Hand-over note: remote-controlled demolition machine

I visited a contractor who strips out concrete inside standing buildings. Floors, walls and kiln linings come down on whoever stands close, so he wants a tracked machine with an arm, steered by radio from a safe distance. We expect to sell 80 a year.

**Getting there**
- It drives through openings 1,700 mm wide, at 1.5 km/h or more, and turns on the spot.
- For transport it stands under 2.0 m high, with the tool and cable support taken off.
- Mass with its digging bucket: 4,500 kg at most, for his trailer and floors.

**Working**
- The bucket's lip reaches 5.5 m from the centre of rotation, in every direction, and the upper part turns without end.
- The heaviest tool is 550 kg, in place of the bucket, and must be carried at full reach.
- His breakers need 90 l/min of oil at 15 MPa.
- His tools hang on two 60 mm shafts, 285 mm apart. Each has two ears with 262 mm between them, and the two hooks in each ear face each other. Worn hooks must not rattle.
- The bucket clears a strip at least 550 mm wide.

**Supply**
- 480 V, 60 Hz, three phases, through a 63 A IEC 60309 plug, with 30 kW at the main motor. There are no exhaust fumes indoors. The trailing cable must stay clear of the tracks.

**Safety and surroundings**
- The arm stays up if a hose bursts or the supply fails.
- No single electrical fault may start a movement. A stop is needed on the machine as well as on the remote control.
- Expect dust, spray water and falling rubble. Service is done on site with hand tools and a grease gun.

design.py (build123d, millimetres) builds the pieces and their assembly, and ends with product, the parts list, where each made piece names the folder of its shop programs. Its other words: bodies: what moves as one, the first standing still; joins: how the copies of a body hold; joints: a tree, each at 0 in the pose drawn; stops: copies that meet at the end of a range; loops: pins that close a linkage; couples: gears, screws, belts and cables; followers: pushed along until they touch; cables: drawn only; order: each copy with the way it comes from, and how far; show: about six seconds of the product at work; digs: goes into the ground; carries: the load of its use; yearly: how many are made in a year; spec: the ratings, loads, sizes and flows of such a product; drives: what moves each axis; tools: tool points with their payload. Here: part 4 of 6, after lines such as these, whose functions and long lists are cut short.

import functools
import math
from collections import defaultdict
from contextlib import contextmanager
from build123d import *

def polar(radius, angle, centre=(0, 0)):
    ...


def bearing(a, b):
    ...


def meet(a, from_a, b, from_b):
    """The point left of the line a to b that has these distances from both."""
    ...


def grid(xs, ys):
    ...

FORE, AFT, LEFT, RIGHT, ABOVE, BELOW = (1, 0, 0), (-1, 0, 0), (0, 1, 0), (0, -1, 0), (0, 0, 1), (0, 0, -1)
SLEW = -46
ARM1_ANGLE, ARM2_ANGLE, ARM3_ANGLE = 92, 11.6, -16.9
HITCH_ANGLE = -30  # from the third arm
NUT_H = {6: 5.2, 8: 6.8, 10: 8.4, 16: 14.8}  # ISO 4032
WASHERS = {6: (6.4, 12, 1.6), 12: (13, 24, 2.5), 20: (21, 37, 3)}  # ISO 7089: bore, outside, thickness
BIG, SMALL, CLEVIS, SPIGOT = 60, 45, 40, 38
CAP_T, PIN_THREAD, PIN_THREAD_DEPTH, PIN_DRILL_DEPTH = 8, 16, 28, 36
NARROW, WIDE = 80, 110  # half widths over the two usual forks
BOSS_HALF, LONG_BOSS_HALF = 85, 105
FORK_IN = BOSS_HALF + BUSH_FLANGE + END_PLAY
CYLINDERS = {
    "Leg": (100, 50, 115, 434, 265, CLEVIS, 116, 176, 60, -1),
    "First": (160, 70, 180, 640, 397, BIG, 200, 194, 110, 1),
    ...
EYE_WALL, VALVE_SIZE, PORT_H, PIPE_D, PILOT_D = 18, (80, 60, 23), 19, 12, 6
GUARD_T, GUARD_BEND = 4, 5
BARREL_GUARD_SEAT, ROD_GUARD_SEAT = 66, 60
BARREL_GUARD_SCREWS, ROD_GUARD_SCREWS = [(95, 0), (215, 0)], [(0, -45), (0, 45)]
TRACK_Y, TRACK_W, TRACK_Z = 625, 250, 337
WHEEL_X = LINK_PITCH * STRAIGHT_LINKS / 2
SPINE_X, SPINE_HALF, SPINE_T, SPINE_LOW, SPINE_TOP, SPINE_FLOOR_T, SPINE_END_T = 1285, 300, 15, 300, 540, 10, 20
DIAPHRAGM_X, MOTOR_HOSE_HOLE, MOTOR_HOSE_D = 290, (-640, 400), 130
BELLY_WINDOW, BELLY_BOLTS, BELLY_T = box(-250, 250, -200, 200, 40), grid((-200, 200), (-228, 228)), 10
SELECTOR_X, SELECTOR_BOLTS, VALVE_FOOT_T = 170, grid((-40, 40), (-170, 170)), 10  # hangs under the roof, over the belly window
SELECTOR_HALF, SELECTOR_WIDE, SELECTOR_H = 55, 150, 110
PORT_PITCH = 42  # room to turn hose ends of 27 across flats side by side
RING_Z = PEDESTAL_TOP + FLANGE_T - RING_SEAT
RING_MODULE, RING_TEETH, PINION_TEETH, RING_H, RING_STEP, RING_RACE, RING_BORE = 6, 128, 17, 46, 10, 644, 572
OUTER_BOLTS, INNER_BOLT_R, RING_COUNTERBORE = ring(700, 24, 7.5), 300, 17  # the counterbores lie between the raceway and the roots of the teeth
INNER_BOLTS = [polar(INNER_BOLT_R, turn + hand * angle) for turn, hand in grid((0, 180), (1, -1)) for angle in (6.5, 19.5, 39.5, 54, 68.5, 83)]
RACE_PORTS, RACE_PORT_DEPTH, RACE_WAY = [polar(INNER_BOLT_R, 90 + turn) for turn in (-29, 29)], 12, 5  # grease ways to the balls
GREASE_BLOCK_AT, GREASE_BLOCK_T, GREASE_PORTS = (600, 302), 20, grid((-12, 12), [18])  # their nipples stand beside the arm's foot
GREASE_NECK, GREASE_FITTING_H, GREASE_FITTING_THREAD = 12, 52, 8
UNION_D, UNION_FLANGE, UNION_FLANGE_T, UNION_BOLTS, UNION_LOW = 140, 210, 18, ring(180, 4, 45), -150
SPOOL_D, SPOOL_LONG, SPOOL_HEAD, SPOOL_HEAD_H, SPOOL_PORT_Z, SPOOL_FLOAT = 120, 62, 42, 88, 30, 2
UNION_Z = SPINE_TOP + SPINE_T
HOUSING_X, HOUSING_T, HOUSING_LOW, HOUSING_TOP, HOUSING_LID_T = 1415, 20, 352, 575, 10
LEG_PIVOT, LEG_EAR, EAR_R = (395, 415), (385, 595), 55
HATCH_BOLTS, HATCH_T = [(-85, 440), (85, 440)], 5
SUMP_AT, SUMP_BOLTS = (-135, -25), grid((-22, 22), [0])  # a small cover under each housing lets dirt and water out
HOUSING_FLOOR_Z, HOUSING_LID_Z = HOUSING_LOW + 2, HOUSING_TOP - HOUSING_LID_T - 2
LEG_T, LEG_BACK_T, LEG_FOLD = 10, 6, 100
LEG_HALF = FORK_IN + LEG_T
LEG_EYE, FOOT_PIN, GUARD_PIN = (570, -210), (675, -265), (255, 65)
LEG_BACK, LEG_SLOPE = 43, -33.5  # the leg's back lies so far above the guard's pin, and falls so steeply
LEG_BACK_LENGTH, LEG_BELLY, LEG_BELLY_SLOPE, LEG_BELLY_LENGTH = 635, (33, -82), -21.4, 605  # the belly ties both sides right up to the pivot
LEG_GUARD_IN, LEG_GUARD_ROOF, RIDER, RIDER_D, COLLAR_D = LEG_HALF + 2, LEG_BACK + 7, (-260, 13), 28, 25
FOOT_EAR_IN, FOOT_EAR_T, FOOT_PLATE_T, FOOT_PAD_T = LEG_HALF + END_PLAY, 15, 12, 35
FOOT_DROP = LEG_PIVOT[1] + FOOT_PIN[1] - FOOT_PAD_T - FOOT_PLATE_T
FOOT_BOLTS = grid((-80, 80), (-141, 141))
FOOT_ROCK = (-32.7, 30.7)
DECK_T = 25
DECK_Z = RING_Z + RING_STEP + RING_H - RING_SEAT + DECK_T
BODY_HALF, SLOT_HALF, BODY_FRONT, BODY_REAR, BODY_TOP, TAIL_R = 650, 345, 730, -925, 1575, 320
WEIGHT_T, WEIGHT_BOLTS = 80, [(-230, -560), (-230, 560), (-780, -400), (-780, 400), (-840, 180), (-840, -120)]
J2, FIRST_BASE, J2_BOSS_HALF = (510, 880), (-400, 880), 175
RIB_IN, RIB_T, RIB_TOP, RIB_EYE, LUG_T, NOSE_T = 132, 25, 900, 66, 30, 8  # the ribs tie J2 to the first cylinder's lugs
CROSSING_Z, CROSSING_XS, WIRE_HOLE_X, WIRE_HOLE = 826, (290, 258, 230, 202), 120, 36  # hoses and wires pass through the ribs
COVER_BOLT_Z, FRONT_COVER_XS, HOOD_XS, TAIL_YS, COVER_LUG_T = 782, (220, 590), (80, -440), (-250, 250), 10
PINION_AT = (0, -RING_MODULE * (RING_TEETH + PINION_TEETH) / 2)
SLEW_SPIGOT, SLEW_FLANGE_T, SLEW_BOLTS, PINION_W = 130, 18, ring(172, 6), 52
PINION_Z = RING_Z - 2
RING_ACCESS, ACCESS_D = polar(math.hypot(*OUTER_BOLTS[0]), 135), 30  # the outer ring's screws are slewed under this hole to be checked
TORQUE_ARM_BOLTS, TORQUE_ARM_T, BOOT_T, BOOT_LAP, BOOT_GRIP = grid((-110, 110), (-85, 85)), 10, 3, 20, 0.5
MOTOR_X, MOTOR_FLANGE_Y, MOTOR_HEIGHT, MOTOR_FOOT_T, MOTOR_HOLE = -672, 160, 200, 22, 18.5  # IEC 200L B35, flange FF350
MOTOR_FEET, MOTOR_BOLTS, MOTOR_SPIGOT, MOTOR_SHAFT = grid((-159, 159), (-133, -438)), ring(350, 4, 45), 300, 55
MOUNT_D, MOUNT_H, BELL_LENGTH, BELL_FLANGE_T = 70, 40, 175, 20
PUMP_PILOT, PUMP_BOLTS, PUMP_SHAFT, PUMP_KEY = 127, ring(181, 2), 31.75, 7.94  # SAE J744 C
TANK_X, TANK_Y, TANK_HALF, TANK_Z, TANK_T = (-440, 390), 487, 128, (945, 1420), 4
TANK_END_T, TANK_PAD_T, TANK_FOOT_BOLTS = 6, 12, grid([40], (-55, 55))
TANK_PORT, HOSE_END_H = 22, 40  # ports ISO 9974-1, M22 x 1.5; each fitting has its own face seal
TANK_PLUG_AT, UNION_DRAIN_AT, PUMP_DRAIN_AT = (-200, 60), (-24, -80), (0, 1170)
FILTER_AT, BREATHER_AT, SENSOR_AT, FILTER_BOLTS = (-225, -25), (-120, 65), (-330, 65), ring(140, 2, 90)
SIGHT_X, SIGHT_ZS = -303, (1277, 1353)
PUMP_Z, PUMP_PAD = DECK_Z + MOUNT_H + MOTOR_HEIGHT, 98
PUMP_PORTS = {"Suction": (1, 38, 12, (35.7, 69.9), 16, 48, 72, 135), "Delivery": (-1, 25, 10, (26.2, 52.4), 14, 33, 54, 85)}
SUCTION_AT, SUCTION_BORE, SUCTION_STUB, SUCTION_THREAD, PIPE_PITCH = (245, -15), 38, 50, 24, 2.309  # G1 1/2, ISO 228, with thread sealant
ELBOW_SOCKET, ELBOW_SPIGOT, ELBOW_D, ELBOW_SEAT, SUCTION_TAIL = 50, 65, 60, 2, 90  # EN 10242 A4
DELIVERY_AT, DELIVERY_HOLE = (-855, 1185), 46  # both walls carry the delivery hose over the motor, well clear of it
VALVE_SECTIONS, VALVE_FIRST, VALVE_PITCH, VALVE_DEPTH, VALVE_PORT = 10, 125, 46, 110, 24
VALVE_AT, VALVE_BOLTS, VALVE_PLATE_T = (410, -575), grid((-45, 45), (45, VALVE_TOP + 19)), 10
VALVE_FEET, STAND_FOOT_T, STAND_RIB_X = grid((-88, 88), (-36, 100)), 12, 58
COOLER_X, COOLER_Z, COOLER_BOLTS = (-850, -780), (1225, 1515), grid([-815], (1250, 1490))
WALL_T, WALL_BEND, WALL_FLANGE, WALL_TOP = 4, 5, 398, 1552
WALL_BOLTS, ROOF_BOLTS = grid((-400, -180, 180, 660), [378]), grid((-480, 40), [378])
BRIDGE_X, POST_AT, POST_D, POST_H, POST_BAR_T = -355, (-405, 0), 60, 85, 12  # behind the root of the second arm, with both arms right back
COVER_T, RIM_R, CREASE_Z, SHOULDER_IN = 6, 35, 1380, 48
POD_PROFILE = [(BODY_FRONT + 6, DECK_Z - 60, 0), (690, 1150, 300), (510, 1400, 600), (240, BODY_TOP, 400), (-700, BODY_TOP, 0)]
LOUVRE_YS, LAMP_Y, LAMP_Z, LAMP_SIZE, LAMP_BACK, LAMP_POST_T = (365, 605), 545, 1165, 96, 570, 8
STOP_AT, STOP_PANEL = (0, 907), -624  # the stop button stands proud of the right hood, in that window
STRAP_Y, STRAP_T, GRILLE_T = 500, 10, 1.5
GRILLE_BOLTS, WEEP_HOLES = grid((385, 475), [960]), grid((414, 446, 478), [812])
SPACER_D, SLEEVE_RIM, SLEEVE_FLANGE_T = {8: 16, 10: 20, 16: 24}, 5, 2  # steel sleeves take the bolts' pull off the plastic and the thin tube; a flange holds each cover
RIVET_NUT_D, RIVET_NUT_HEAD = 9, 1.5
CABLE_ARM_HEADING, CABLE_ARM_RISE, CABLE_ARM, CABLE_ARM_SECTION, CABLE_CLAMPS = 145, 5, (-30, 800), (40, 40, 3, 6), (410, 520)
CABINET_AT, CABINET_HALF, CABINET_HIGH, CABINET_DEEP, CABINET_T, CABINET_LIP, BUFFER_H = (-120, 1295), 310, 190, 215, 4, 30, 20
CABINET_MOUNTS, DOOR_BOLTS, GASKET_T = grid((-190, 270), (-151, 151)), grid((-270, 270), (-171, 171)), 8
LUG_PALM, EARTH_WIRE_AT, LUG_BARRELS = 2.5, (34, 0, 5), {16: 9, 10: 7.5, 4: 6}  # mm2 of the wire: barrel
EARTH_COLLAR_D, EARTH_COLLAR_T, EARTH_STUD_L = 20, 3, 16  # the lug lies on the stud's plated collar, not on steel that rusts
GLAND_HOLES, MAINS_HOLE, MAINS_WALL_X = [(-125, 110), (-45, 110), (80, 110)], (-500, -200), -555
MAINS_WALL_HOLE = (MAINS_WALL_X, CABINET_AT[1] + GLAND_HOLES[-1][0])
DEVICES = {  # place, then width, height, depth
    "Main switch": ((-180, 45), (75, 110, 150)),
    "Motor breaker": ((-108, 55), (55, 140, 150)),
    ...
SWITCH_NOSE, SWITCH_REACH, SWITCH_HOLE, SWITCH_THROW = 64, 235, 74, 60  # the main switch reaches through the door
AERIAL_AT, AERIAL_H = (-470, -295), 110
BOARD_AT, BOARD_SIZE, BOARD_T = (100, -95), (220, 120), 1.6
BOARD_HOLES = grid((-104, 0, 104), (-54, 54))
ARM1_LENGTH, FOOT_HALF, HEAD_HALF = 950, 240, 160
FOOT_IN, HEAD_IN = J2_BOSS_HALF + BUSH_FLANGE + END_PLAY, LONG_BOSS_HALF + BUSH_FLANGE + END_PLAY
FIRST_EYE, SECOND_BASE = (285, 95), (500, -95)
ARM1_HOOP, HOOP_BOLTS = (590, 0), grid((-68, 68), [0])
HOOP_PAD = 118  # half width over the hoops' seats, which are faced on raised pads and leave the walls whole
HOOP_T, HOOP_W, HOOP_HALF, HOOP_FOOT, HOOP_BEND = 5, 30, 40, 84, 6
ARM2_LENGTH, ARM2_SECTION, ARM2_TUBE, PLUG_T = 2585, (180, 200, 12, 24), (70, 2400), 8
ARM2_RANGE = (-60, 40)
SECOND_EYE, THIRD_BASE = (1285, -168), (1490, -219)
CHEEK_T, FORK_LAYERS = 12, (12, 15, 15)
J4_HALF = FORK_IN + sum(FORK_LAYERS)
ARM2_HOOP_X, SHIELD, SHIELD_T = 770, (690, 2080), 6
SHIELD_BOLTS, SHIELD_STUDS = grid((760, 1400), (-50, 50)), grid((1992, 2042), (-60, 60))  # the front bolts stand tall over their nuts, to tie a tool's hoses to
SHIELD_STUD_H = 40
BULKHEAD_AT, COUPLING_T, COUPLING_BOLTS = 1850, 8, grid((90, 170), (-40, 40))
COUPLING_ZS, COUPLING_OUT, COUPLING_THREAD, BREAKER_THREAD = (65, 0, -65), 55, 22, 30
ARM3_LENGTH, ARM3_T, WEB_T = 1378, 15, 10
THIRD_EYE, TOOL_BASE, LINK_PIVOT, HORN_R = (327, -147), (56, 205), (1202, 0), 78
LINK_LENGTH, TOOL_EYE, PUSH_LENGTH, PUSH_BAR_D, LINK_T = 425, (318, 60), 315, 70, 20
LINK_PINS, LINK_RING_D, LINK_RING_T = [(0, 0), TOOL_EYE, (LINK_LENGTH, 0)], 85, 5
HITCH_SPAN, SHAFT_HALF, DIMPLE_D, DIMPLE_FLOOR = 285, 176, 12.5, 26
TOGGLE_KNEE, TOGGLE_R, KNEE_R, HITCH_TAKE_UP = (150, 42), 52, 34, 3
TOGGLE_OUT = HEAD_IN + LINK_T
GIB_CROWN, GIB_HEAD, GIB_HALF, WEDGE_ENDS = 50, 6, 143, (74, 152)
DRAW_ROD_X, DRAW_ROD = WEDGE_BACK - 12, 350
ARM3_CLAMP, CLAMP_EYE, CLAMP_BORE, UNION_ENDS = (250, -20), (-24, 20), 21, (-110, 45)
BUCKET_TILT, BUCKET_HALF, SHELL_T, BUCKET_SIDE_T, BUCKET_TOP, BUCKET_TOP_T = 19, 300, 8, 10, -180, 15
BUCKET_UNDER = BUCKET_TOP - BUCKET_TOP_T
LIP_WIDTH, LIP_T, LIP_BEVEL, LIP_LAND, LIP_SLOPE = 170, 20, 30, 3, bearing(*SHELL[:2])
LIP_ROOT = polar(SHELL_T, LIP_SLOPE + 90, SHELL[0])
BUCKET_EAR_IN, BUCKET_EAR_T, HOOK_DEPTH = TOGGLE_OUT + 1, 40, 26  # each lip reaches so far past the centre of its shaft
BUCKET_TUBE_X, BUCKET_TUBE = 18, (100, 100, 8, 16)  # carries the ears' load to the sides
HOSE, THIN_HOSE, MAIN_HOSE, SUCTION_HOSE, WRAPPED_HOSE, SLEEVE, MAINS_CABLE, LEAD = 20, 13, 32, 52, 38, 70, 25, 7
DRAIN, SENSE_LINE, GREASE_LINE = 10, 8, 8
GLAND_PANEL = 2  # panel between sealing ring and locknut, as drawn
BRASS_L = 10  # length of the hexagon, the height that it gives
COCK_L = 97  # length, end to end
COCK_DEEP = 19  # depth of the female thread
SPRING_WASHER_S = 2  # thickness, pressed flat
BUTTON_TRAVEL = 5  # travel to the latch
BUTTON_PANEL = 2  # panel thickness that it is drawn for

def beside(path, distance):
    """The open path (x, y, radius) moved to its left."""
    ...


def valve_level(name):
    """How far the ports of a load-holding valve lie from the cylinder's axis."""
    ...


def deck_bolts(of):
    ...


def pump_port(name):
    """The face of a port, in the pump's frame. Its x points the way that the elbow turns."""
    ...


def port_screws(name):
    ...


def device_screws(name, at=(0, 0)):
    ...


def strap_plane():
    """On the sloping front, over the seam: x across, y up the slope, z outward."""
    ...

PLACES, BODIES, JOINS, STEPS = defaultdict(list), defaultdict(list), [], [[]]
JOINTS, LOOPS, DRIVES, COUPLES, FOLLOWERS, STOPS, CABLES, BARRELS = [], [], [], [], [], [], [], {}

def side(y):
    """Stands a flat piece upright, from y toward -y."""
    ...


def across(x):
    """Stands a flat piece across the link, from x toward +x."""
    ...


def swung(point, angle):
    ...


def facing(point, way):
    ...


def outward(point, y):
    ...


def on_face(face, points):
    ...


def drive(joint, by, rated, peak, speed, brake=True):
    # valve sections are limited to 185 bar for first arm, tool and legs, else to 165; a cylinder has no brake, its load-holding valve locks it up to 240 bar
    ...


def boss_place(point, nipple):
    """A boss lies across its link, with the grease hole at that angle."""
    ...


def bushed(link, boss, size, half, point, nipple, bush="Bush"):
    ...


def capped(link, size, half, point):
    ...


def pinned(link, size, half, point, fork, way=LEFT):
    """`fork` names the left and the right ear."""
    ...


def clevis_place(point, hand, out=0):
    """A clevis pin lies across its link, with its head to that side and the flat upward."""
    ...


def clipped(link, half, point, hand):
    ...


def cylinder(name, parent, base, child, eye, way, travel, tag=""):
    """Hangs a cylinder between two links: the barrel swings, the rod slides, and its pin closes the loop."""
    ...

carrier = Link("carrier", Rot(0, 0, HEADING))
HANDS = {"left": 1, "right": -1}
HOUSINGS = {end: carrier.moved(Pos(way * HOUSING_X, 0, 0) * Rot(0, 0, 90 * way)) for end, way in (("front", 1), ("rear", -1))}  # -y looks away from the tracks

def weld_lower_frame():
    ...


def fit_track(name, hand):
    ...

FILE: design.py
def fit_outrigger(name, housing, inward):
    leg = housing.moved(swung(LEG_PIVOT, 0), f"{name} leg")
    barrel, ram, parts = cylinder("Leg", housing, LEG_EAR, leg, LEG_EYE, ABOVE, 400, f"{name} ")
    clipped(housing, NARROW, LEG_EAR, inward)
    with barrel.aside(leg.body, FORE, 900):
        left = leg.put("Leg side", side(LEG_HALF))
        webs = leg.put("Leg back", swung(GUARD_PIN, LEG_SLOPE) * Pos(0, 0, LEG_BACK - LEG_BACK_T - 1), way=RIGHT, weld=left)
        webs += leg.put("Leg belly", swung(LEG_BELLY, LEG_BELLY_SLOPE), way=RIGHT, travel=250, weld=left)
        right = leg.put("Leg side", side(-FORK_IN), weld=webs)
        rings = leg.put("Leg ring", outward((0, 0), LEG_HALF), weld=left) + leg.put("Leg ring", outward((0, 0), -LEG_HALF), weld=right)
        leg.put("Pin keeper", clevis_place(LEG_EYE, inward, LEG_HALF), weld=left if inward > 0 else right)
        boss = leg.put("Foot boss", boss_place(FOOT_PIN, -35), travel=250, weld=left + right)
        bushed(leg, boss, CLEVIS, LEG_HALF, FOOT_PIN, -35, "Eye bush")
    pinned(leg, SMALL, WIDE, (0, 0), rings, (0, -inward, 0))
    clipped(leg, LEG_HALF, LEG_EYE, inward)
    leg.joint(leg.body, carrier, (0, LEG_FOLD))
    drive(leg.body, parts, 20500, 25000, 20)  # rated on the ground: 30 kN at the foot

    # the guard hinges on the leg; its rider lies on the housing's ear, and runs down the ramp as the leg folds
    rider = meet(leg.sees(housing, LEG_EAR), EAR_R + RIDER_D / 2, GUARD_PIN, math.hypot(*RIDER))
    guard = leg.moved(swung(GUARD_PIN, bearing(GUARD_PIN, rider) - bearing((0, 0), RIDER)), f"{name} guard")
    with guard.aside(guard.body, ABOVE, 300):
        guard.put("Leg guard")
        bar = guard.put("Guard rider", swung(RIDER, 0) * side(0), way=AFT)
        guard.put("Bolt M8x20", *[outward(RIDER, hand * (LEG_GUARD_IN + GUARD_T)) for hand in (1, -1)])
    leg.put("Guard collar", outward(GUARD_PIN, LEG_HALF), outward(GUARD_PIN, -LEG_HALF), travel=40)
    leg.put("Bolt M10x20", outward(GUARD_PIN, LEG_HALF + 10), outward(GUARD_PIN, -LEG_HALF - 10), travel=40)
    guard.joint(guard.body, leg, (-55, 5))
    FOLLOWERS.append({"joint": guard.body, "between": bar + [f"Housing plate-{2 if 'front' in name else 4}"], "toward": 1})

    foot = leg.moved(swung(FOOT_PIN, 0), f"{name} foot")
    with foot.aside(foot.body, FORE, 400):
        sole = foot.put("Foot plate", Pos(0, 0, -FOOT_DROP - FOOT_PLATE_T))
        ears = foot.pair("Foot ear", FOOT_EAR_IN, FOOT_EAR_T, weld=sole)
        foot.put("Pin keeper", clevis_place((0, 0), inward, FOOT_EAR_IN + FOOT_EAR_T), weld=ears[:1] if inward > 0 else ears[1:])
        foot.put("Foot pad", Pos(0, 0, -FOOT_DROP - FOOT_PLATE_T), way=BELOW)
        foot.put("Bolt M10x25", *on_face(Pos(0, 0, -FOOT_DROP), FOOT_BOLTS), travel=200)
    clipped(foot, FOOT_EAR_IN + FOOT_EAR_T, (0, 0), inward)
    foot.joint(foot.body, leg, FOOT_ROCK, holds_by="load", after={leg.body: 30})
    STOPS.extend({"joint": foot.body, "at": end, "between": sole + left} for end in FOOT_ROCK)


def build_carrier():
    weld_lower_frame()
    for name, hand in HANDS.items():
        fit_track(name, hand)
    for end, housing in HOUSINGS.items():
        for name, turn in zip(("left", "right") if end == "front" else ("right", "left"), (0, 180)):
            fit_outrigger(f"{end} {name}", housing.moved(Rot(0, 0, turn)), -1 if turn else 1)
        housing.put("Housing hatch", side(-NARROW))
        housing.put("Bolt M10x20", *[outward(point, -NARROW - HATCH_T) for point in HATCH_BOLTS])
        sump = Pos(*SUMP_AT, HOUSING_FLOOR_Z) * Rot(180, 0, 0)
        housing.put("Sump cover", sump)
        housing.put("Bolt M8x16", *on_face(sump * Pos(0, 0, HATCH_T), SUMP_BOLTS))
    carrier.put("Selector valve", Pos(SELECTOR_X, 0, SPINE_TOP), way=BELOW, travel=300)
    carrier.put("Bolt M10x25", *[facing((SELECTOR_X + x, y, SPINE_TOP - VALVE_FOOT_T), BELOW) for x, y in SELECTOR_BOLTS], travel=300)


body = carrier.moved(Rot(0, 0, SLEW), "body")
motor = body.moved(Pos(MOTOR_X, MOTOR_FLANGE_Y, DECK_Z + MOUNT_H + MOTOR_HEIGHT) * Rot(-90, 0, 0))
tank = body.moved(Pos(0, TANK_Y, 0))
elbow = tank.moved(Pos(*SUCTION_AT, TANK_Z[0] - SUCTION_STUB - ELBOW_SOCKET + COCK_DEEP - ELBOW_SEAT) * Rot(0, 0, 180))
cock = elbow.moved(Pos(ELBOW_SPIGOT - COCK_DEEP + COCK_L / 2, 0, 0) * Rot(0, 180, 0))  # its lever hangs below, and swings outward to shut
pump_ports = {name: motor.moved(Pos(0, 0, BELL_LENGTH) * pump_port(name).location) for name in PUMP_PORTS}
valves = body.moved(Pos(*VALVE_AT, DECK_Z))
cabinet = body.moved(Pos(CABINET_AT[0], 0, CABINET_AT[1]) * side(-SLOT_HALF - BUFFER_H))
post = body.moved(Pos(*POST_AT, WALL_TOP) * Rot(0, 0, CABLE_ARM_HEADING))
boom = post.moved(Pos(0, 0, POST_H) * Rot(0, -CABLE_ARM_RISE, 0) * Pos(0, 0, CABLE_ARM_SECTION[1] / 2))
PLUG_AT = (*polar(CABLE_ARM[1] + 105, CABLE_ARM_HEADING, POST_AT), 1420)
GREASE_BLOCK = Pos(*GREASE_BLOCK_AT, DECK_Z) * across(0)
EARTH_OF_MAINS, EARTH_TO_DOOR, EARTH_TO_MOTOR = [Pos(-265, y, CABINET_T) for y in (-50, -90, -130)]
EARTH_TO_SUPPLY, EARTH_ON_DOOR = Pos(280, -31, CABINET_T) * Rot(0, 0, 180), Pos(-265, -70, CABINET_DEEP + NUT_H[6]) * Rot(180, 0, 0)
EARTH_UNDER_CABINET, EARTH_ON_DECK = Pos(-200, -CABINET_HIGH, 65) * Rot(90, 0, 0), Pos(-320, -430, DECK_Z)


def earthed(link, place, plate, lug="Earth lug"):
    """One stud for one conductor, on bare metal, under a spring washer and a lock nut."""
    seat = place * Pos(0, 0, EARTH_COLLAR_T)
    link.put("Earth stud", place, travel=250, weld=plate)
    link.put(lug, seat, travel=250)
    link.put("Spring washer M8", seat * Pos(0, 0, LUG_PALM), travel=250)
    link.put("Nut M8", seat * Pos(0, 0, LUG_PALM + SPRING_WASHER_S), travel=250)


def fit_glands(link, wall, places, **route):
    """Each gland goes through its wall as one, and the locknut on from behind."""
    for place in places:
        link.put("Gland body", place, **route)
        STEPS[-1][-1]["put"] += link.put("Gland seal", place, step=False) + link.put("Gland dome nut", place, step=False)
        link.moved(place).put("Gland locknut", Pos(0, 0, GLAND_PANEL - wall), way=BELOW, travel=30)


def bolt_down(of, thickness, via=None):
    """Bolts into the deck; those with something over them come in along `via`, mirrored on the right, and take a ratchet."""
    for hand in (1, -1):
        if points := [point for point in deck_bolts(of) if hand * point[1] > 0]:
            body.put("Bolt M10x20", *on_face(Pos(0, 0, DECK_Z + thickness), points), travel=30 if via else 800, via=via and (via[0], hand * via[1], 0))


def mount_deck():
    union = Pos(0, 0, UNION_Z)
    carrier.unit(carrier.put("Union housing", union, step=False) + body.put("Union spool", union, step=False), ABOVE, 400)
    carrier.put("Bolt M12x35", *on_face(union * Pos(0, 0, UNION_FLANGE_T), UNION_BOLTS), travel=300)
    gear = carrier.put("Slew ring outer", Pos(0, 0, RING_Z), step=False)
    carrier.unit(gear + body.put("Slew ring inner", Pos(0, 0, RING_Z), step=False), ABOVE, 300)
    carrier.put("Cap screw M16x70", *on_face(Pos(0, 0, RING_Z + RING_H - RING_COUNTERBORE), OUTER_BOLTS))
    body.moved(Pos(0, 0, RING_Z + RING_H / 2)).joint("slew", carrier, axis=ABOVE)
    with body.aside("deck", ABOVE, 300):
        deck = body.put("Deck", Pos(0, 0, DECK_Z - DECK_T))
        lugs = body.put("Deck lug", side(RIB_IN), side(LUG_T - RIB_IN), way=ABOVE, weld=deck)
        ribs = body.put("Deck rib", side(RIB_IN + RIB_T), side(-RIB_IN), way=ABOVE, travel=250, weld=deck)
        JOINS.extend([rib, lug, "weld"] for rib, lug in zip(ribs, lugs))
        boss = body.put("Deck boss", boss_place(J2, -16), travel=400, weld=ribs)
        body.put("Bracket nose", side(0), way=FORE, travel=250, weld=deck + ribs)
        inside = BODY_HALF - COVER_T
        body.put("Cover lug", *[Pos(x, 0, 0) * side(y) for x in FRONT_COVER_XS + HOOD_XS for y in (inside, COVER_LUG_T - inside)],
                 *on_face(across(BODY_REAR + 2 * COVER_T), grid(TAIL_YS, [0])), way=ABOVE, weld=deck)
        earthed(body, EARTH_ON_DECK, deck)
        body.put("Grease block", GREASE_BLOCK, way=ABOVE, weld=deck)
        body.put("Grease nipple", *on_face(GREASE_BLOCK * Pos(0, 0, GREASE_BLOCK_T), GREASE_PORTS), travel=25)
        body.put("Grease fitting", *on_face(GREASE_BLOCK * Rot(0, 180, 0), GREASE_PORTS), travel=25)
        bushed(body, boss, BIG, J2_BOSS_HALF, J2, -16)
        for rib, hand in zip(ribs, (1, -1)):
            body.put("Rib grommet", outward((WIRE_HOLE_X, CROSSING_Z), hand * (RIB_IN + RIB_T)), press=[rib])
        body.put("Deck bung", Pos(*RING_ACCESS, DECK_Z), press=deck)
        body.put("Counterweight", Pos(0, 0, DECK_Z - DECK_T - WEIGHT_T), way=BELOW)
        body.put("Bolt M20x60", *on_face(Pos(0, 0, DECK_Z), WEIGHT_BOLTS))
    body.put("Bolt M16x60", *on_face(Pos(0, 0, DECK_Z), INNER_BOLTS))
    body.put("Grease fitting", *on_face(Pos(0, 0, RING_Z + RING_STEP + RING_H), RACE_PORTS))
    body.put("Torque arm", Pos(0, 0, DECK_Z))
    body.put("Bolt M10x25", *on_face(Pos(0, 0, DECK_Z + TORQUE_ARM_T), TORQUE_ARM_BOLTS))
    body.put("Spool boot", Pos(0, 0, DECK_Z + TORQUE_ARM_T), press=["Union spool-1"])

    mesh = 90 + 180 / PINION_TEETH + (SLEW - 90) * RING_TEETH / PINION_TEETH  # a gap of the pinion faces a tooth of the ring
    shaft = body.moved(Pos(*PINION_AT, PINION_Z) * Rot(0, 0, mesh), "slew pinion")
    with body.aside("slew drive", ABOVE, 200):
        parts = body.put("Slew drive case", Pos(*PINION_AT, DECK_Z), step=False) + shaft.put("Slew drive shaft", step=False)
        body.unit(parts, ABOVE, 100)
        pinion = shaft.put("Slew pinion", way=BELOW)
        shaft.put("Pin cap 60", facing((0, 0, 0), BELOW))
        shaft.put("Bolt M16x30", facing((0, 0, -CAP_T), BELOW))
    body.put("Bolt M12x35", *on_face(Pos(*PINION_AT, DECK_Z + SLEW_FLANGE_T), SLEW_BOLTS), travel=400)
    shaft.joint("slew pinion", body, axis=ABOVE)
    COUPLES.append({"follows": "slew pinion", "drive": "slew", "ratio": RING_TEETH / PINION_TEETH, "between": pinion + gear, "planet": True})
    drive("slew", parts, 8000, 10000, 26)


def mount_power_unit():
    rotor = motor.moved(Pos(), "motor shaft")
    pump = Pos(0, 0, BELL_LENGTH)
    feet = [(MOTOR_X + x, MOTOR_FLANGE_Y + y) for x, y in MOTOR_FEET]
    body.put("Motor mount", *on_face(Pos(0, 0, DECK_Z), feet))
    with body.aside("power unit", ABOVE, 400):
        parts = motor.put("Motor stator", step=False) + rotor.put("Motor rotor", step=False)
        motor.unit(parts, ABOVE, 100)
        rotor.put("Shaft coupling")
        motor.put("Bell housing", travel=200)
        motor.put("Bolt M16x60", *on_face(Pos(0, 0, BELL_FLANGE_T), MOTOR_BOLTS), travel=200)
        for x, y in MOTOR_BOLTS:
            motor.put("Nut M16", facing((x, y, -BELL_FLANGE_T), BELOW), travel=25, via=(x, y, 0))
        motor.unit(motor.put("Pump case", pump, step=False) + rotor.put("Pump shaft", pump, step=False), ABOVE, 100)
        motor.put("Bolt M16x40", *on_face(pump * Pos(0, 0, BELL_FLANGE_T), PUMP_BOLTS), travel=50)
        for (name, seat), screw in zip(pump_ports.items(), ("M12x35", "M10x30")):
            seat.put(f"{name} elbow")
            seat.put(f"Cap screw {screw}", *on_face(Pos(0, 0, PUMP_PORTS[name][4]), port_screws(name)))
    for way, some in ((-1, feet[:2]), (1, feet[2:])):
        body.put("Bolt M16x40", *on_face(Pos(0, 0, DECK_Z + MOUNT_H + MOTOR_FOOT_T), some), travel=45, via=(way * 250, 0, 100))
    rotor.joint("motor", body, axis=ABOVE)
    drive("motor", parts, 162, 400, 10620, brake=False)


def mount_hydraulics():
    with valves.aside("valves", ABOVE, 700):
        foot = valves.put("Stand foot")
        plate = valves.put("Valve plate", side(0), way=ABOVE, weld=foot)
        valves.put("Stand rib", across(STAND_RIB_X), across(-STAND_RIB_X - VALVE_PLATE_T), way=RIGHT, weld=foot + plate)
        valves.put("Valve block", way=LEFT)
        valves.put("Bolt M10x20", *[outward(point, VALVE_FOOT_T) for point in VALVE_BOLTS], travel=160)
    valves.put("Bolt M12x35", *on_face(Pos(0, 0, STAND_FOOT_T), VALVE_FEET), travel=800)
    with body.aside("hood frame", ABOVE, 1300):
        left = body.put("Left wall")
        bridge = body.put("Bridge", way=RIGHT, weld=left)
        bar = body.put("Post bar", Pos(*POST_AT, WALL_TOP - WALL_T - POST_BAR_T), way=BELOW, travel=900, weld=left + bridge)
        right = body.put("Right wall", way=RIGHT, weld=bridge + bar)
        for wall, hand in ((left, 1), (right, -1)):
            body.put("Plain nut M8", *[facing((x, hand * y, BODY_TOP - COVER_T - WALL_T), BELOW) for x, y in ROOF_BOLTS], way=(0, hand, 0), weld=wall)
            body.put("Wall grommet", outward(DELIVERY_AT, hand * SLOT_HALF), press=wall)
        post.put("Cable post", weld=bridge)
        fit_glands(body, WALL_T, [outward(MAINS_WALL_HOLE, WALL_T - SLOT_HALF) * Rot(180, 0, 0)], travel=40, via=(-600, 0, 0))
        fit_glands(body, WALL_T, [Pos(*MAINS_HOLE, WALL_TOP) * Rot(0, 0, 30)])
        body.put("Aerial", Pos(*AERIAL_AT, WALL_TOP))
        body.put("Bulkhead nut", facing((*AERIAL_AT, WALL_TOP - WALL_T), BELOW), travel=900)
    bolt_down("walls", WALL_T, via=(0, 400))
    body.put("Oil cooler", way=AFT, travel=250)
    body.put("Bolt M10x20", *[outward(point, hand * SLOT_HALF) for hand in (1, -1) for point in COOLER_BOLTS])

    button = body.moved(outward(STOP_AT, STOP_PANEL))
    head = button.moved(Pos(), "stop button")
    body.put("Stop bracket", Pos(STOP_AT[0], STOP_PANEL, 0) * Rot(0, 0, 180))
    bolt_down("stop", WALL_T)
    button.unit(button.put("Stop button body", step=False) + head.put("Stop button head", step=False), ABOVE, 60)
    button.put("Stop button nut", Pos(0, 0, BUTTON_PANEL - WALL_T), way=BELOW, travel=20, via=(-250, 0, 0))
    button.put("Stop button contacts", way=BELOW, travel=20, via=(-250, 0, 0))
    head.joint("stop button", body, (0, BUTTON_TRAVEL), BELOW, "slide", holds_by=["Stop button head-1", "Stop button body-1"])
    with tank.aside("tank", (0, 1, 1), 500):
        shell = tank.put("Tank shell")
        tank.put("Plain nut M10", *[facing((SIGHT_X, TANK_HALF - TANK_T, z), RIGHT) for z in SIGHT_ZS], travel=300, weld=shell)
        back = tank.put("Tank back", side(-TANK_HALF), weld=shell)
        tank.put("Tank front", Pos(TANK_X[1], 0, 0), way=FORE, weld=shell + back)
        rear = tank.put("Tank rear", Pos(TANK_X[0], 0, 0) * Rot(0, 0, 180), way=AFT, weld=shell + back)
        tank.put("Suction stub", facing((*SUCTION_AT, TANK_Z[0]), BELOW), travel=250, weld=shell)
        plug, union = [facing((*point, TANK_Z[0]), BELOW) for point in (TANK_PLUG_AT, UNION_DRAIN_AT)]
        pump, seat = facing((TANK_X[0] - TANK_END_T, *PUMP_DRAIN_AT), AFT), Pos(0, 0, TANK_PAD_T)
        tank.put("Port boss", Pos(*BREATHER_AT, TANK_Z[1]), Pos(*SENSOR_AT, TANK_Z[1]), plug, union, travel=250, weld=shell)
        tank.put("Port boss", pump, weld=rear)
        tank.put("Filter pad", Pos(*FILTER_AT, TANK_Z[1]), weld=shell)
        tank.put("Drain plug", plug * seat, travel=250)
        tank.put("Hose end", union * seat, pump * seat, travel=250)
        elbow.put("Pipe elbow", way=BELOW, travel=250)
        lever = cock.moved(Pos(), "suction cock")
        cock.put("Suction cock body", way=AFT, travel=30, via=(0, 0, 250))
        STEPS[-1][-1]["put"] += lever.put("Suction cock lever", step=False)
        lever.joint("suction cock", body, (0, 90), BELOW, holds_by=["Suction cock lever-1", "Suction cock body-1"])
        cock.put("Suction tail", facing((-COCK_L / 2, 0, 0), AFT), travel=30, via=(0, 0, 250))
        lid = Pos(0, 0, TANK_Z[1]) * seat
        tank.put("Return filter", lid * Pos(*FILTER_AT), travel=320)
        tank.put("Bolt M8x20", *on_face(lid * Pos(*FILTER_AT, 12), FILTER_BOLTS))
        tank.put("Tank breather", lid * Pos(*BREATHER_AT))
        tank.put("Oil sensor", lid * Pos(*SENSOR_AT), travel=260)
        tank.put("Sight glass", outward((SIGHT_X, sum(SIGHT_ZS) / 2), TANK_HALF))
        tank.put("Banjo bolt", *[outward((SIGHT_X, z), TANK_HALF + 16) for z in SIGHT_ZS])
    bolt_down("tank", TANK_END_T)


def mount_electrics():
    floor = Pos(0, 0, CABINET_T)
    with cabinet.aside("cabinet", ABOVE, 400):
        case = cabinet.put("Cabinet body")
        cabinet.put("Cabinet end", across(CABINET_HALF), weld=case)
        cabinet.put("Cabinet end", across(-CABINET_HALF - CABINET_T), way=AFT, weld=case)
        cabinet.put("Plain nut M6", *on_face(Pos(0, 0, CABINET_DEEP), DOOR_BOLTS), weld=case)
        earthed(cabinet, EARTH_OF_MAINS, case)
        earthed(cabinet, EARTH_TO_DOOR, case)
        earthed(cabinet, EARTH_TO_MOTOR, case, "Motor earth lug")
        earthed(cabinet, EARTH_TO_SUPPLY, case, "Supply earth lug")
        earthed(cabinet, EARTH_UNDER_CABINET, case)
        cabinet.put("Cabinet buffer", *on_face(Pos(0, 0, -BUFFER_H), CABINET_MOUNTS), way=BELOW)
        cabinet.put("Bolt M8x12", *on_face(floor, CABINET_MOUNTS), travel=30)
        for way in (1, -1):
            fit_glands(cabinet, CABINET_T, [facing((way * (CABINET_HALF + CABINET_T), *hole), (way, 0, 0)) for hole in GLAND_HOLES])
        for name, (at, _) in DEVICES.items():
            route = {"travel": 170, "via": (0, -at[1] / 2, 100)}  # in past the lips
            cabinet.put(name, floor * Pos(*at), **route)
            if name == "Main switch":
                handle = cabinet.moved(floor * Pos(*at, SWITCH_REACH), "main switch")
                STEPS[-1][-1]["put"] += handle.put("Switch handle", step=False)
                handle.joint("main switch", body, (-SWITCH_THROW, SWITCH_THROW), ABOVE, holds_by=["Switch handle-1", "Main switch-1"])
            cabinet.put("Cap screw M4x10", *on_face(floor * Pos(0, 0, 5), device_screws(name, at)), **route)
        board = floor * Pos(*BOARD_AT)
        cabinet.put("Standoff", *on_face(board, BOARD_HOLES), travel=30)
        cabinet.put("Driver board", board * Pos(0, 0, BRASS_L), travel=250)
        cabinet.put("Cap screw M3x6", *on_face(board * Pos(0, 0, BRASS_L + BOARD_T), BOARD_HOLES), travel=30)
    cabinet.put("Bolt M8x12", *[facing((*point, -BUFFER_H - WALL_T), BELOW) for point in CABINET_MOUNTS], travel=30)
    shut = Pos(0, 0, CABINET_DEEP + NUT_H[6])
    with cabinet.aside("door", ABOVE, 200):
        door = cabinet.put("Cabinet door", shut)
        earthed(cabinet, EARTH_ON_DOOR, door)
        cabinet.put("Door gasket", shut * Pos(0, 0, -GASKET_T), way=BELOW, glue=door)
        cabinet.put("Switch grommet", shut * Pos(*DEVICES["Main switch"][0], CABINET_T), press=door)
    cabinet.put("Bolt M6x12", *on_face(shut * Pos(0, 0, CABINET_T), DOOR_BOLTS))
    for name, hand in HANDS.items():
        with body.aside(f"{name} lamp", FORE, 300):
            body.put("Lamp post", Pos(LAMP_BACK, hand * LAMP_Y, 0))
            body.put("Lamp", across(LAMP_BACK) * Pos(hand * LAMP_Y, LAMP_Z))
            body.put("Bolt M8x20", *[facing((LAMP_BACK - LAMP_POST_T, hand * LAMP_Y + y, LAMP_Z), AFT) for y in (-22, 22)])
    bolt_down("lamps", LAMP_POST_T, via=(400, 0))


def screw_cover(size, length, *places):
    body.put(f"Cover sleeve {size}", *places)
    body.put(f"Bolt M{size}x{length}", *[place * Pos(0, 0, SLEEVE_FLANGE_T) for place in places])

def close_covers():
    belly = SPINE_LOW - SPINE_FLOOR_T - BELLY_T
    carrier.put("Belly cover", Pos(0, 0, belly), way=BELOW)
    carrier.put("Bolt M10x20", *[facing((*point, belly), BELOW) for point in BELLY_BOLTS])
    body.put("Rear cover", way=AFT, travel=500)
    screw_cover(10, 20, *[facing((BODY_REAR + COVER_T, y, COVER_BOLT_Z), AFT) for y in TAIL_YS])
    low, knee = beside(POD_PROFILE, COVER_T + GRILLE_T)[:2]
    rake = bearing(low, knee)
    foot = polar((878 - low[1]) / math.sin(math.radians(rake)), rake, low)
    for name, hand in (("Left", 1), ("Right", -1)):
        out, strap = (0, hand, 0), Pos(0, (hand - 1) * STRAP_Y, 0)
        with body.aside(f"{name.lower()} corner", (1, hand, 0), 500):
            cover = body.put(f"{name} front cover")
            body.put("Side grille", side(hand * (BODY_HALF - COVER_T - GRILLE_T / 2) + GRILLE_T / 2), way=(0, -hand, 0), travel=350, glue=cover)  # polyurethane
            seats = [outward(point, hand * BODY_HALF) for point in GRILLE_BOLTS]
            body.put("Washer M6", *seats)
            body.put("Bolt M6x16", *[seat * Pos(0, 0, WASHERS[6][2]) for seat in seats])
            body.put("Nut M6", *[facing((x, hand * (BODY_HALF - COVER_T - GRILLE_T), z), (0, -hand, 0)) for x, z in GRILLE_BOLTS], travel=350)
            body.put("Front grille", Pos(0, hand * sum(LOUVRE_YS) / 2, 0) * swung(foot, rake - 90) * across(0), way=AFT, travel=600, glue=cover)
            body.put("Seam strap", strap * strap_plane().offset(-COVER_T - STRAP_T).location, way=AFT, travel=600, glue=cover)
        body.put(f"{name} hood", way=out, travel=400)
        screw_cover(10, 20, *[outward((x, COVER_BOLT_Z), hand * BODY_HALF) for x in FRONT_COVER_XS + HOOD_XS])
        screw_cover(8, 16, strap * strap_plane().location)
        screw_cover(8, 20, *[Pos(x, hand * y, BODY_TOP) for x, y in ROOF_BOLTS])
    body.put("Hood grip", side(BODY_HALF), way=LEFT, glue=["Left hood-1"])
    half = CABLE_ARM_SECTION[1] / 2
    tube = boom.put("Cable arm")
    boom.put("Rivet nut", *[Pos(x, 0, half) for x in CABLE_CLAMPS], crimp=tube)
    boom.put("Arm sleeve", Pos(0, 0, half - CABLE_ARM_SECTION[2]), way=AFT)
    boom.put("Bolt M16x60", Pos(0, 0, half))
    boom.put("Cable clamp", *[Pos(x, 0, half + RIVET_NUT_HEAD) for x in CABLE_CLAMPS])
    boom.put("Bolt M6x20", *[Pos(x, 0, half + RIVET_NUT_HEAD + 4) for x in CABLE_CLAMPS])
    body.put("Mains plug", Pos(*PLUG_AT), way=AFT)


arm1 = body.moved(swung(J2, ARM1_ANGLE), "first arm")
arm2 = arm1.moved(swung((ARM1_LENGTH, 0), ARM2_ANGLE - ARM1_ANGLE), "second arm")
arm3 = arm2.moved(swung((ARM2_LENGTH, 0), ARM3_ANGLE - ARM2_ANGLE), "third arm")
hitch = arm3.moved(swung((ARM3_LENGTH, 0), HITCH_ANGLE), "hitch")
bucket = hitch.moved(swung((0, 0), BUCKET_TILT))
CAST_FORK, CYLINDER_EARS, ARM3_SIDES = ["First arm-1"] * 2, ["Cylinder ear-1", "Cylinder ear-2"], ["Third arm side-1", "Third arm side-2"]


def fit_hoops(link, piece, point, half):
    for hand in (1, -1):
        seat = outward(point, hand * half) * Rot(0, 0, 90)
        link.put(piece, seat)
        link.put("Bolt M8x20", *on_face(seat * Pos(0, 0, HOOP_T), HOOP_BOLTS))


def hang_first_arm():
    arm1.joint("first arm", body, (-37, 48))
    *_, parts = cylinder("First", body, FIRST_BASE, arm1, FIRST_EYE, (1, 0, 2), 500)
    pinned(body, BIG, RIB_IN, FIRST_BASE, ["Deck lug-1", "Deck lug-2"])
    arm1.put("First arm", way=FORE, travel=500)
    pinned(arm1, BIG, FOOT_HALF, (0, 0), CAST_FORK)
    fit_hoops(arm1, "Deep hoop", ARM1_HOOP, HOOP_PAD)
    pinned(arm1, BIG, HEAD_HALF, FIRST_EYE, CAST_FORK)
    drive("first arm", parts, 67000, 80000, 17)


def hang_second_arm():
    tip, top = arm2.moved(Pos(ARM2_LENGTH, 0, 0)), ARM2_SECTION[1] / 2
    with arm2.aside("second arm", ABOVE, 400):
        tube = arm2.put("Second arm tube")
        arm2.put("Tube plug", across(ARM2_TUBE[0] - PLUG_T), way=AFT, weld=tube)
        arm2.put("Tube plug", across(ARM2_TUBE[1]), weld=tube)
        cheeks = arm2.pair("Root cheek", FORK_IN, CHEEK_T, weld=tube)
        boss = arm2.put("Long boss", boss_place((0, 0), 120), travel=260, weld=cheeks)
        arm2.pair("Cylinder ear", FORK_IN, WIDE - FORK_IN, weld=tube)
        under, y = tube * 2, FORK_IN
        for piece, thickness in zip(("Fork inner", "Fork middle", "Fork outer"), FORK_LAYERS):
            layer = tip.pair(piece, y, thickness)
            JOINS.extend([a, b, "weld"] for a, b in zip(layer, under))
            under, y = layer, y + thickness
        bushed(arm2, boss, BIG, LONG_BOSS_HALF, (0, 0), 120)
        fit_hoops(arm2, "Hose hoop", (ARM2_HOOP_X, 0), FORK_IN)
        for hand in (1, -1):
            bracket = arm2.moved(outward((BULKHEAD_AT, 0), hand * FORK_IN))
            bracket.put("Coupling bracket")
            bracket.put("Bolt M10x20", *on_face(Pos(0, 0, COUPLING_T), COUPLING_BOLTS))
            seats = [facing((BULKHEAD_AT + COUPLING_T, hand * (FORK_IN + COUPLING_OUT), z), FORE) for z in COUPLING_ZS]
            for piece, nut, seat in (("Breaker coupling", "Bulkhead nut M30", seats[1]), ("Tool coupling", "Bulkhead nut", seats[0]), ("Bulkhead union", "Bulkhead nut", seats[2])):
                arm2.put(piece, seat)  # the tool coupling is for a rotator; both couplings shut when nothing is plugged in
                arm2.put(nut, seat * Pos(0, 0, -COUPLING_T) * Rot(180, 0, 0), travel=100, via=(0, hand * 200, 0))
        arm2.put("Hose shield", Pos(0, 0, top))
        arm2.put("Bolt M10x20", *on_face(Pos(0, 0, top + SHIELD_T), SHIELD_BOLTS))
        arm2.put("Nut M10", *on_face(Pos(0, 0, top + SHIELD_T), SHIELD_STUDS))
        arm2.put("Bolt M10x60", *on_face(Pos(0, 0, top + SHIELD_T + SHIELD_STUD_H), SHIELD_STUDS))
    pinned(arm1, BIG, HEAD_HALF, (ARM1_LENGTH, 0), CAST_FORK)
    arm2.joint("second arm", arm1, ARM2_RANGE)
    *_, parts = cylinder("Second", arm1, SECOND_BASE, arm2, SECOND_EYE, (1, 0, -1), 600)
    pinned(arm1, SMALL, WIDE, SECOND_BASE, CAST_FORK)
    pinned(arm2, SMALL, WIDE, SECOND_EYE, CYLINDER_EARS)
    drive("second arm", parts, 47000, 93000, 16)  # lifting, on the shortest and the longest lever


def hang_third_arm():
    nose = (ARM3_LENGTH, 0)
    with arm3.aside("third arm", FORE, 400):
        left = arm3.put("Third arm side", side(NARROW))
        webs = arm3.put("Third arm web", way=RIGHT, weld=left) + arm3.put("Third arm belly", Rot(180, 0, 0), way=RIGHT, weld=left)
        sides = left + arm3.put("Third arm side", side(ARM3_T - NARROW), weld=webs)
        arm3.put("Horn cap", swung(TOOL_BASE, 0) * side(0), way=(-1, 0, 2), weld=sides)
        bosses = [(arm3.put(piece, boss_place(point, nipple), travel=260, weld=sides), size, half, point, nipple) for piece, size, half, point, nipple in
                  (("Short boss", BIG, BOSS_HALF, (0, 0), -110), ("Link boss", SMALL, BOSS_HALF, LINK_PIVOT, -90), ("Long boss", BIG, LONG_BOSS_HALF, nose, 30))]
        JOINS.extend([*bosses[-1][0], web, "weld"] for web in webs)
        for boss in bosses:
            bushed(arm3, *boss)
        for hand in (1, -1):
            clamp = arm3.put("Hose clamp", outward(ARM3_CLAMP, hand * NARROW))
            arm3.put("Hose union", swung(ARM3_CLAMP, 0) * Pos(CLAMP_EYE[0], hand * (NARROW + CLAMP_EYE[1]), 0), way=BELOW, clamp=clamp)
            arm3.put("Bolt M8x20", outward(ARM3_CLAMP, hand * (NARROW + 6)))
    pinned(arm2, BIG, J4_HALF, (ARM2_LENGTH, 0), ["Fork outer-1", "Fork outer-2"])
    arm3.joint("third arm", arm2, (-83, 28))
    *_, parts = cylinder("Third", arm2, THIRD_BASE, arm3, THIRD_EYE, BELOW, 300)
    pinned(arm2, SMALL, WIDE, THIRD_BASE, CYLINDER_EARS)
    pinned(arm3, SMALL, NARROW, THIRD_EYE, ARM3_SIDES)
    drive("third arm", parts, 26000, 55000, 28)  # lifting, on the shortest and the longest lever


def hang_tool():
    shaft = arm3.sees(hitch, (HITCH_SPAN, 0))
    knee = meet(LINK_PIVOT, LINK_LENGTH, shaft, PUSH_LENGTH)
    links = arm3.moved(swung(LINK_PIVOT, bearing(LINK_PIVOT, knee)), "side links")
    push = arm3.moved(swung(knee, bearing(knee, shaft)), "push link")
    hitch.joint("tool", arm3, (0, 150))
    links.joint("side links", arm3)
    barrel, ram, parts = cylinder("Tool", arm3, TOOL_BASE, links, TOOL_EYE, FORE, 1500)
    for link, piece, seat, screws in ((ram, "Rod guard", ROD_GUARD_SEAT, ROD_GUARD_SCREWS), (barrel, "Barrel guard", BARREL_GUARD_SEAT, BARREL_GUARD_SCREWS)):
        link.put(piece, travel=250)
        link.put("Bolt M8x12", *on_face(Pos(0, 0, seat + GUARD_T), screws))
    pinned(arm3, SMALL, NARROW, TOOL_BASE, ARM3_SIDES)
    drive("tool", parts, 15000, 35000, 50)  # curling, on the shortest and the longest lever

    with push.aside("push link", ABOVE, 300):
        bar = push.put("Push bar", side(0))
        upper = push.put("Link boss", boss_place((0, 0), 120), way=AFT, weld=bar)
        lower = push.put("Short boss", boss_place((PUSH_LENGTH, 0), 110), way=FORE, weld=bar)
        bushed(push, upper, SMALL, BOSS_HALF, (0, 0), 120)
        bushed(push, lower, BIG, BOSS_HALF, (PUSH_LENGTH, 0), 110)
    for point in LINK_PINS:
        links.put("Eye pin" if point == TOOL_EYE else "Link pin", outward(point, 0), travel=300)
    for name, hand in HANDS.items():
        with links.aside(f"{name} link", (0, hand, 0), 300):
            link = links.put("Side link", side(hand * (FORK_IN + LINK_T / 2) + LINK_T / 2))
            links.put("Link ring", outward(TOOL_EYE, hand * WIDE), weld=link)
    for point in LINK_PINS:
        capped(links, SMALL, WIDE + LINK_RING_T * (point == TOOL_EYE), point)
    push.joint("push link", links)
    LOOPS.append({"between": [push.body, hitch.body], "at": hitch.at(HITCH_SPAN, 0, 0), "axis": hitch.way(RIGHT)})

    with bucket.aside("bucket", BELOW, 500):
        shell = bucket.put("Bucket shell", side(0))
        sides = bucket.pair("Bucket side", BUCKET_HALF - BUCKET_SIDE_T, BUCKET_SIDE_T, weld=shell)
        tube = bucket.put("Bucket tube", Pos(BUCKET_TUBE_X, 0, BUCKET_UNDER - BUCKET_TUBE[1] / 2) * side(BUCKET_HALF - BUCKET_SIDE_T), way=ABOVE, travel=200, weld=sides)
        top = bucket.put("Bucket top", Pos(0, 0, BUCKET_UNDER), weld=sides + shell + tube)
        cutters = bucket.pair("Side cutter", BUCKET_HALF, BUCKET_SIDE_T)
        JOINS.extend([a, b, "weld"] for a, b in zip(cutters, sides))
        bucket.put("Bucket lip", swung(LIP_ROOT, LIP_SLOPE) * Pos(-LIP_WIDTH, 0, -LIP_T), way=BELOW, weld=shell + sides + cutters)
        bucket.pair("Bucket ear", BUCKET_EAR_IN, BUCKET_EAR_T, weld=top)  # on two dummy shafts, which keep the seats in line
    hitch.put("Rear toggle", side(FORK_IN + LINK_T), side(-FORK_IN), way=FORE, travel=400)
    hitch.put("Front toggle", side(TOGGLE_OUT), side(-HEAD_IN), way=FORE, travel=500)
    hitch.put("Hitch shaft", side(0) * Rot(0, 0, 180), Pos(HITCH_SPAN, 0, 0) * side(0), travel=500)
    knees = [outward(TOGGLE_KNEE, hand * TOGGLE_OUT) for hand in (1, -1)]
    hitch.put("Washer M20", *knees)
    hitch.put("Bolt M20x45", *[seat * Pos(0, 0, WASHERS[20][2]) for seat in knees])  # tightened after the wedges
    tip = DIMPLE_FLOOR + 20
    hitch.put("Set screw", *[facing((-tip, hand * (HEAD_IN + LINK_T / 2), 0), AFT) for hand in (1, -1)], travel=30)
    hitch.put("Set screw", *[facing((HITCH_SPAN + tip, hand * (FORK_IN + LINK_T / 2), 0), FORE) for hand in (1, -1)], travel=30)
    hitch.put("Hitch gib", way=FORE, travel=GIB_HEAD + 4, via=(0, 500, 0))
    hitch.put("Hitch wedge", way=LEFT)
    hitch.put("Hitch wedge", Rot(180, 0, 0), way=RIGHT)
    hitch.put("Draw rod", outward((DRAW_ROD_X, 0), DRAW_ROD / 2), travel=500)
    heads = [outward((DRAW_ROD_X, 0), hand * WEDGE_ENDS[1]) for hand in (1, -1)]
    hitch.put("Washer M12", *heads)
    hitch.put("Lock nut M12", *[seat * Pos(0, 0, WASHERS[12][2]) for seat in heads])


def cable(diameter, *stretches, finish="black rubber", sweep=0):
    """Lays a hose or cable round corners. Each stretch is a link and points in its frame; a bend is 3.3 diameters in radius, or up to `sweep`."""
    owners, corners = zip(*[(link.body, Vector(link.at(*point))) for link, *points in stretches for point in points])
    runs = [b - a for a, b in zip(corners, corners[1:])]
    turns = [0, *[math.tan(math.radians(a.get_angle(b)) / 2) for a, b in zip(runs, runs[1:])], 0]
    room = [run.length / (a + b + 1e-9) for run, a, b in zip(runs, turns, turns[1:])]
    setbacks = [0, *[turn * min(max(sweep, 3.3 * diameter), a, b) for turn, a, b in zip(turns[1:], room, room[1:])], 0]
    through = []
    for k, run in enumerate(runs):
        way = run.normalized()
        for owner, point in ((owners[k], corners[k] + way * setbacks[k]), (owners[k + 1], corners[k + 1] - way * setbacks[k + 1])):
            if through and math.dist(through[-1][1], tuple(point)) < 1:
                through.pop()
            through.append([owner, [round(v, 2) for v in point], [round(v, 4) for v in way]])
    CABLES.append({"d": diameter, "finish": finish, "through": through})


def port(section, column, lane):
    """A hose leaves a work port of the valve block, and runs straight to its lane."""
    x, z = VALVE_AT[0] + column * VALVE_PORT, DECK_Z + VALVE_FIRST + section * VALVE_PITCH
    return [(x, VALVE_AT[1] + VALVE_DEPTH + 20, z), (x, lane, z)]


def lay_carrier_hoses():
    (hole_x, hole_z), wall, feed, level = MOTOR_HOSE_HOLE, UNION_D / 2, SPINE_TOP - 40, SPINE_TOP - 40 - PORT_PITCH
    for hand in (1, -1):
        y = hand * PORT_PITCH / 2
        for size, k in ((HOSE, -1), (DRAIN, 0), (HOSE, 1)):
            z, high = 468 + k * PORT_PITCH, 18 * k
            cable(size, (carrier, (3 - wall, y, z), (-wall - 70, y, z), (-270, y, 450 + high), (-400, y, 450 + high), (hole_x, y, hole_z + 35 + high),
                         (hole_x, hand * 415, hole_z - 20 + high), (58 - WHEEL_X, hand * 415, TRACK_Z + high)))
        cable(THIN_HOSE, (carrier, (0, hand * wall, feed), (0, hand * 255, feed), (SELECTOR_X, hand * 255, feed), (SELECTOR_X, hand * SELECTOR_WIDE, feed)))
        for end, way in (("front", 1), ("rear", -1)):
            barrel = BARRELS[f"{end} {'left' if hand > 0 else 'right'} leg"]
            for k in (-1, 1):
                y, x = hand * (110 - k * PORT_PITCH / 2), way * (HOUSING_X + 15 * k)
                cable(THIN_HOSE, (carrier, (SELECTOR_X + way * SELECTOR_HALF, y, level), (way * 340, y, level), (way * 540, y, 350), (way * 900, y, 350), (way * 1200, hand * (28 - 9 * k), 415),
                                  (x, hand * (28 - 9 * k), 415), (x, hand * 215, 400), (x, hand * 235, 540)),
                      (barrel, *[(along, hand * way * -15 * k, valve_level("Leg")) for along in (-8, CYLINDERS["Leg"][8])]))
    low = UNION_Z + UNION_LOW - 20
    cable(10, (carrier, (30, 0, low), (SELECTOR_X, 0, low), (SELECTOR_X, 0, SPINE_TOP - SELECTOR_H)))


def from_pump(name, straight):
    """A hose leaves an elbow on the pump, and runs straight so far."""
    rise, reach = PUMP_PORTS[name][-2:]
    return (pump_ports[name], (reach, 0, rise), (reach + straight, 0, rise))


def lay_body_hoses():
    cooler, (cross_x, cross_z) = (sum(COOLER_X) / 2, sum(COOLER_Z) / 2), DELIVERY_AT
    inlet, high, filter_y, filter_z = VALVE_AT[0] - 55, DECK_Z + 82, TANK_Y + FILTER_AT[1], TANK_Z[1] + TANK_PAD_T + 42
    tail = -COCK_L / 2 - SUCTION_TAIL
    cable(SUCTION_HOSE, from_pump("Suction", 150), (body, (-230, TANK_Y + 42, 830)), (cock, (tail - 80, 0, 0), (tail, 0, 0)), sweep=200)  # its bow lets the power unit move on its mounts
    fitting, (drain_x, drain_y), row = TANK_PAD_T + HOSE_END_H, (UNION_DRAIN_AT[0], TANK_Y + UNION_DRAIN_AT[1]), DECK_Z + SPOOL_PORT_Z
    cable(THIN_HOSE, (body, (MOTOR_X + 42, TANK_Y, PUMP_Z + 88), (MOTOR_X + 42, TANK_Y, PUMP_DRAIN_AT[1]), (TANK_X[0] - TANK_END_T - fitting, TANK_Y, PUMP_DRAIN_AT[1])))  # case drains
    cable(THIN_HOSE, (body, (drain_x, SPOOL_HEAD, row), (drain_x, drain_y, row), (drain_x, drain_y, TANK_Z[0] - fitting)))
    cable(SENSE_LINE, (body, (MOTOR_X - 93, TANK_Y, PUMP_Z - 30), (MOTOR_X - 93, TANK_Y, 900), (MOTOR_X - 93, 420, 830), (MOTOR_X + 34, 380, 805), (MOTOR_X + 34, 250, DECK_Z + 10),
                       (MOTOR_X + 34, -490, DECK_Z + 10), (-380, -563, high - 15), (inlet - 75, -529, high - 15), (inlet, -529, high - 15)))  # the load signal to the pump's regulator
    cable(MAIN_HOSE, from_pump("Delivery", MOTOR_X - cross_x - PUMP_PORTS["Delivery"][-1]),
          (body, (cross_x, 370, cross_z), (cross_x, -470, cross_z), (-700, -575, 1000), (-560, -590, 850), (-380, -584, high), (inlet - 75, -550, high), (inlet, -550, high)))
    cable(MAIN_HOSE, (body, (inlet, -508, high), (inlet - 75, -508, high), (-520, -548, high + 12), (-740, -520, 1100), (cooler[0], -475, cooler[1]), (cooler[0], WALL_T - SLOT_HALF, cooler[1])))
    cable(MAIN_HOSE, (body, (cooler[0], SLOT_HALF - WALL_T, cooler[1]), (cooler[0], filter_y, cooler[1]), (-560, filter_y, filter_z), (FILTER_AT[0] - 75, filter_y, filter_z)))
    top = RING_Z + RING_STEP + RING_H + GREASE_FITTING_H
    for (x, y), (offset, level) in zip(RACE_PORTS, GREASE_PORTS):  # the slew ring's grease lines
        lane, z = GREASE_BLOCK_AT[1] + offset, DECK_Z + level
        cable(GREASE_LINE, (body, (x, y, top), (x, y, top + 42), (x + 95, lane, z), (GREASE_BLOCK_AT[0] - GREASE_FITTING_H, lane, z)))
    for column, lane, low in ((-1, -322, row), (1, -298, row + PORT_PITCH)):
        for section, size, x in ((7, HOSE, PORT_PITCH), (8, HOSE, 0), (9, THIN_HOSE, -PORT_PITCH)):  # both tracks and the outriggers' selector, through the rotary union
            cable(size, (body, *port(section, column, lane), (x, lane, 1060 - x), (x, lane, low), (x, -SPOOL_HEAD, low)))
        y, z = PINION_AT[1] + PORT_PITCH / 2 * column, DECK_Z + 255
        cable(THIN_HOSE, (body, *port(6, column, -380 + 10 * column), (170, y, z), (72, y, z)))  # slew motor
        x, z = CYLINDERS["First"][8] + (VALVE_SIZE[0] + PORT_PITCH * column) / 2, valve_level("First")
        cable(HOSE, (body, *port(5, column, -262 + 12 * column), (30, -262 + 12 * column, 1260)), (BARRELS["first"], (x, -230 + 12 * column, z), (x, -VALVE_SIZE[1] / 2, z)), sweep=110)
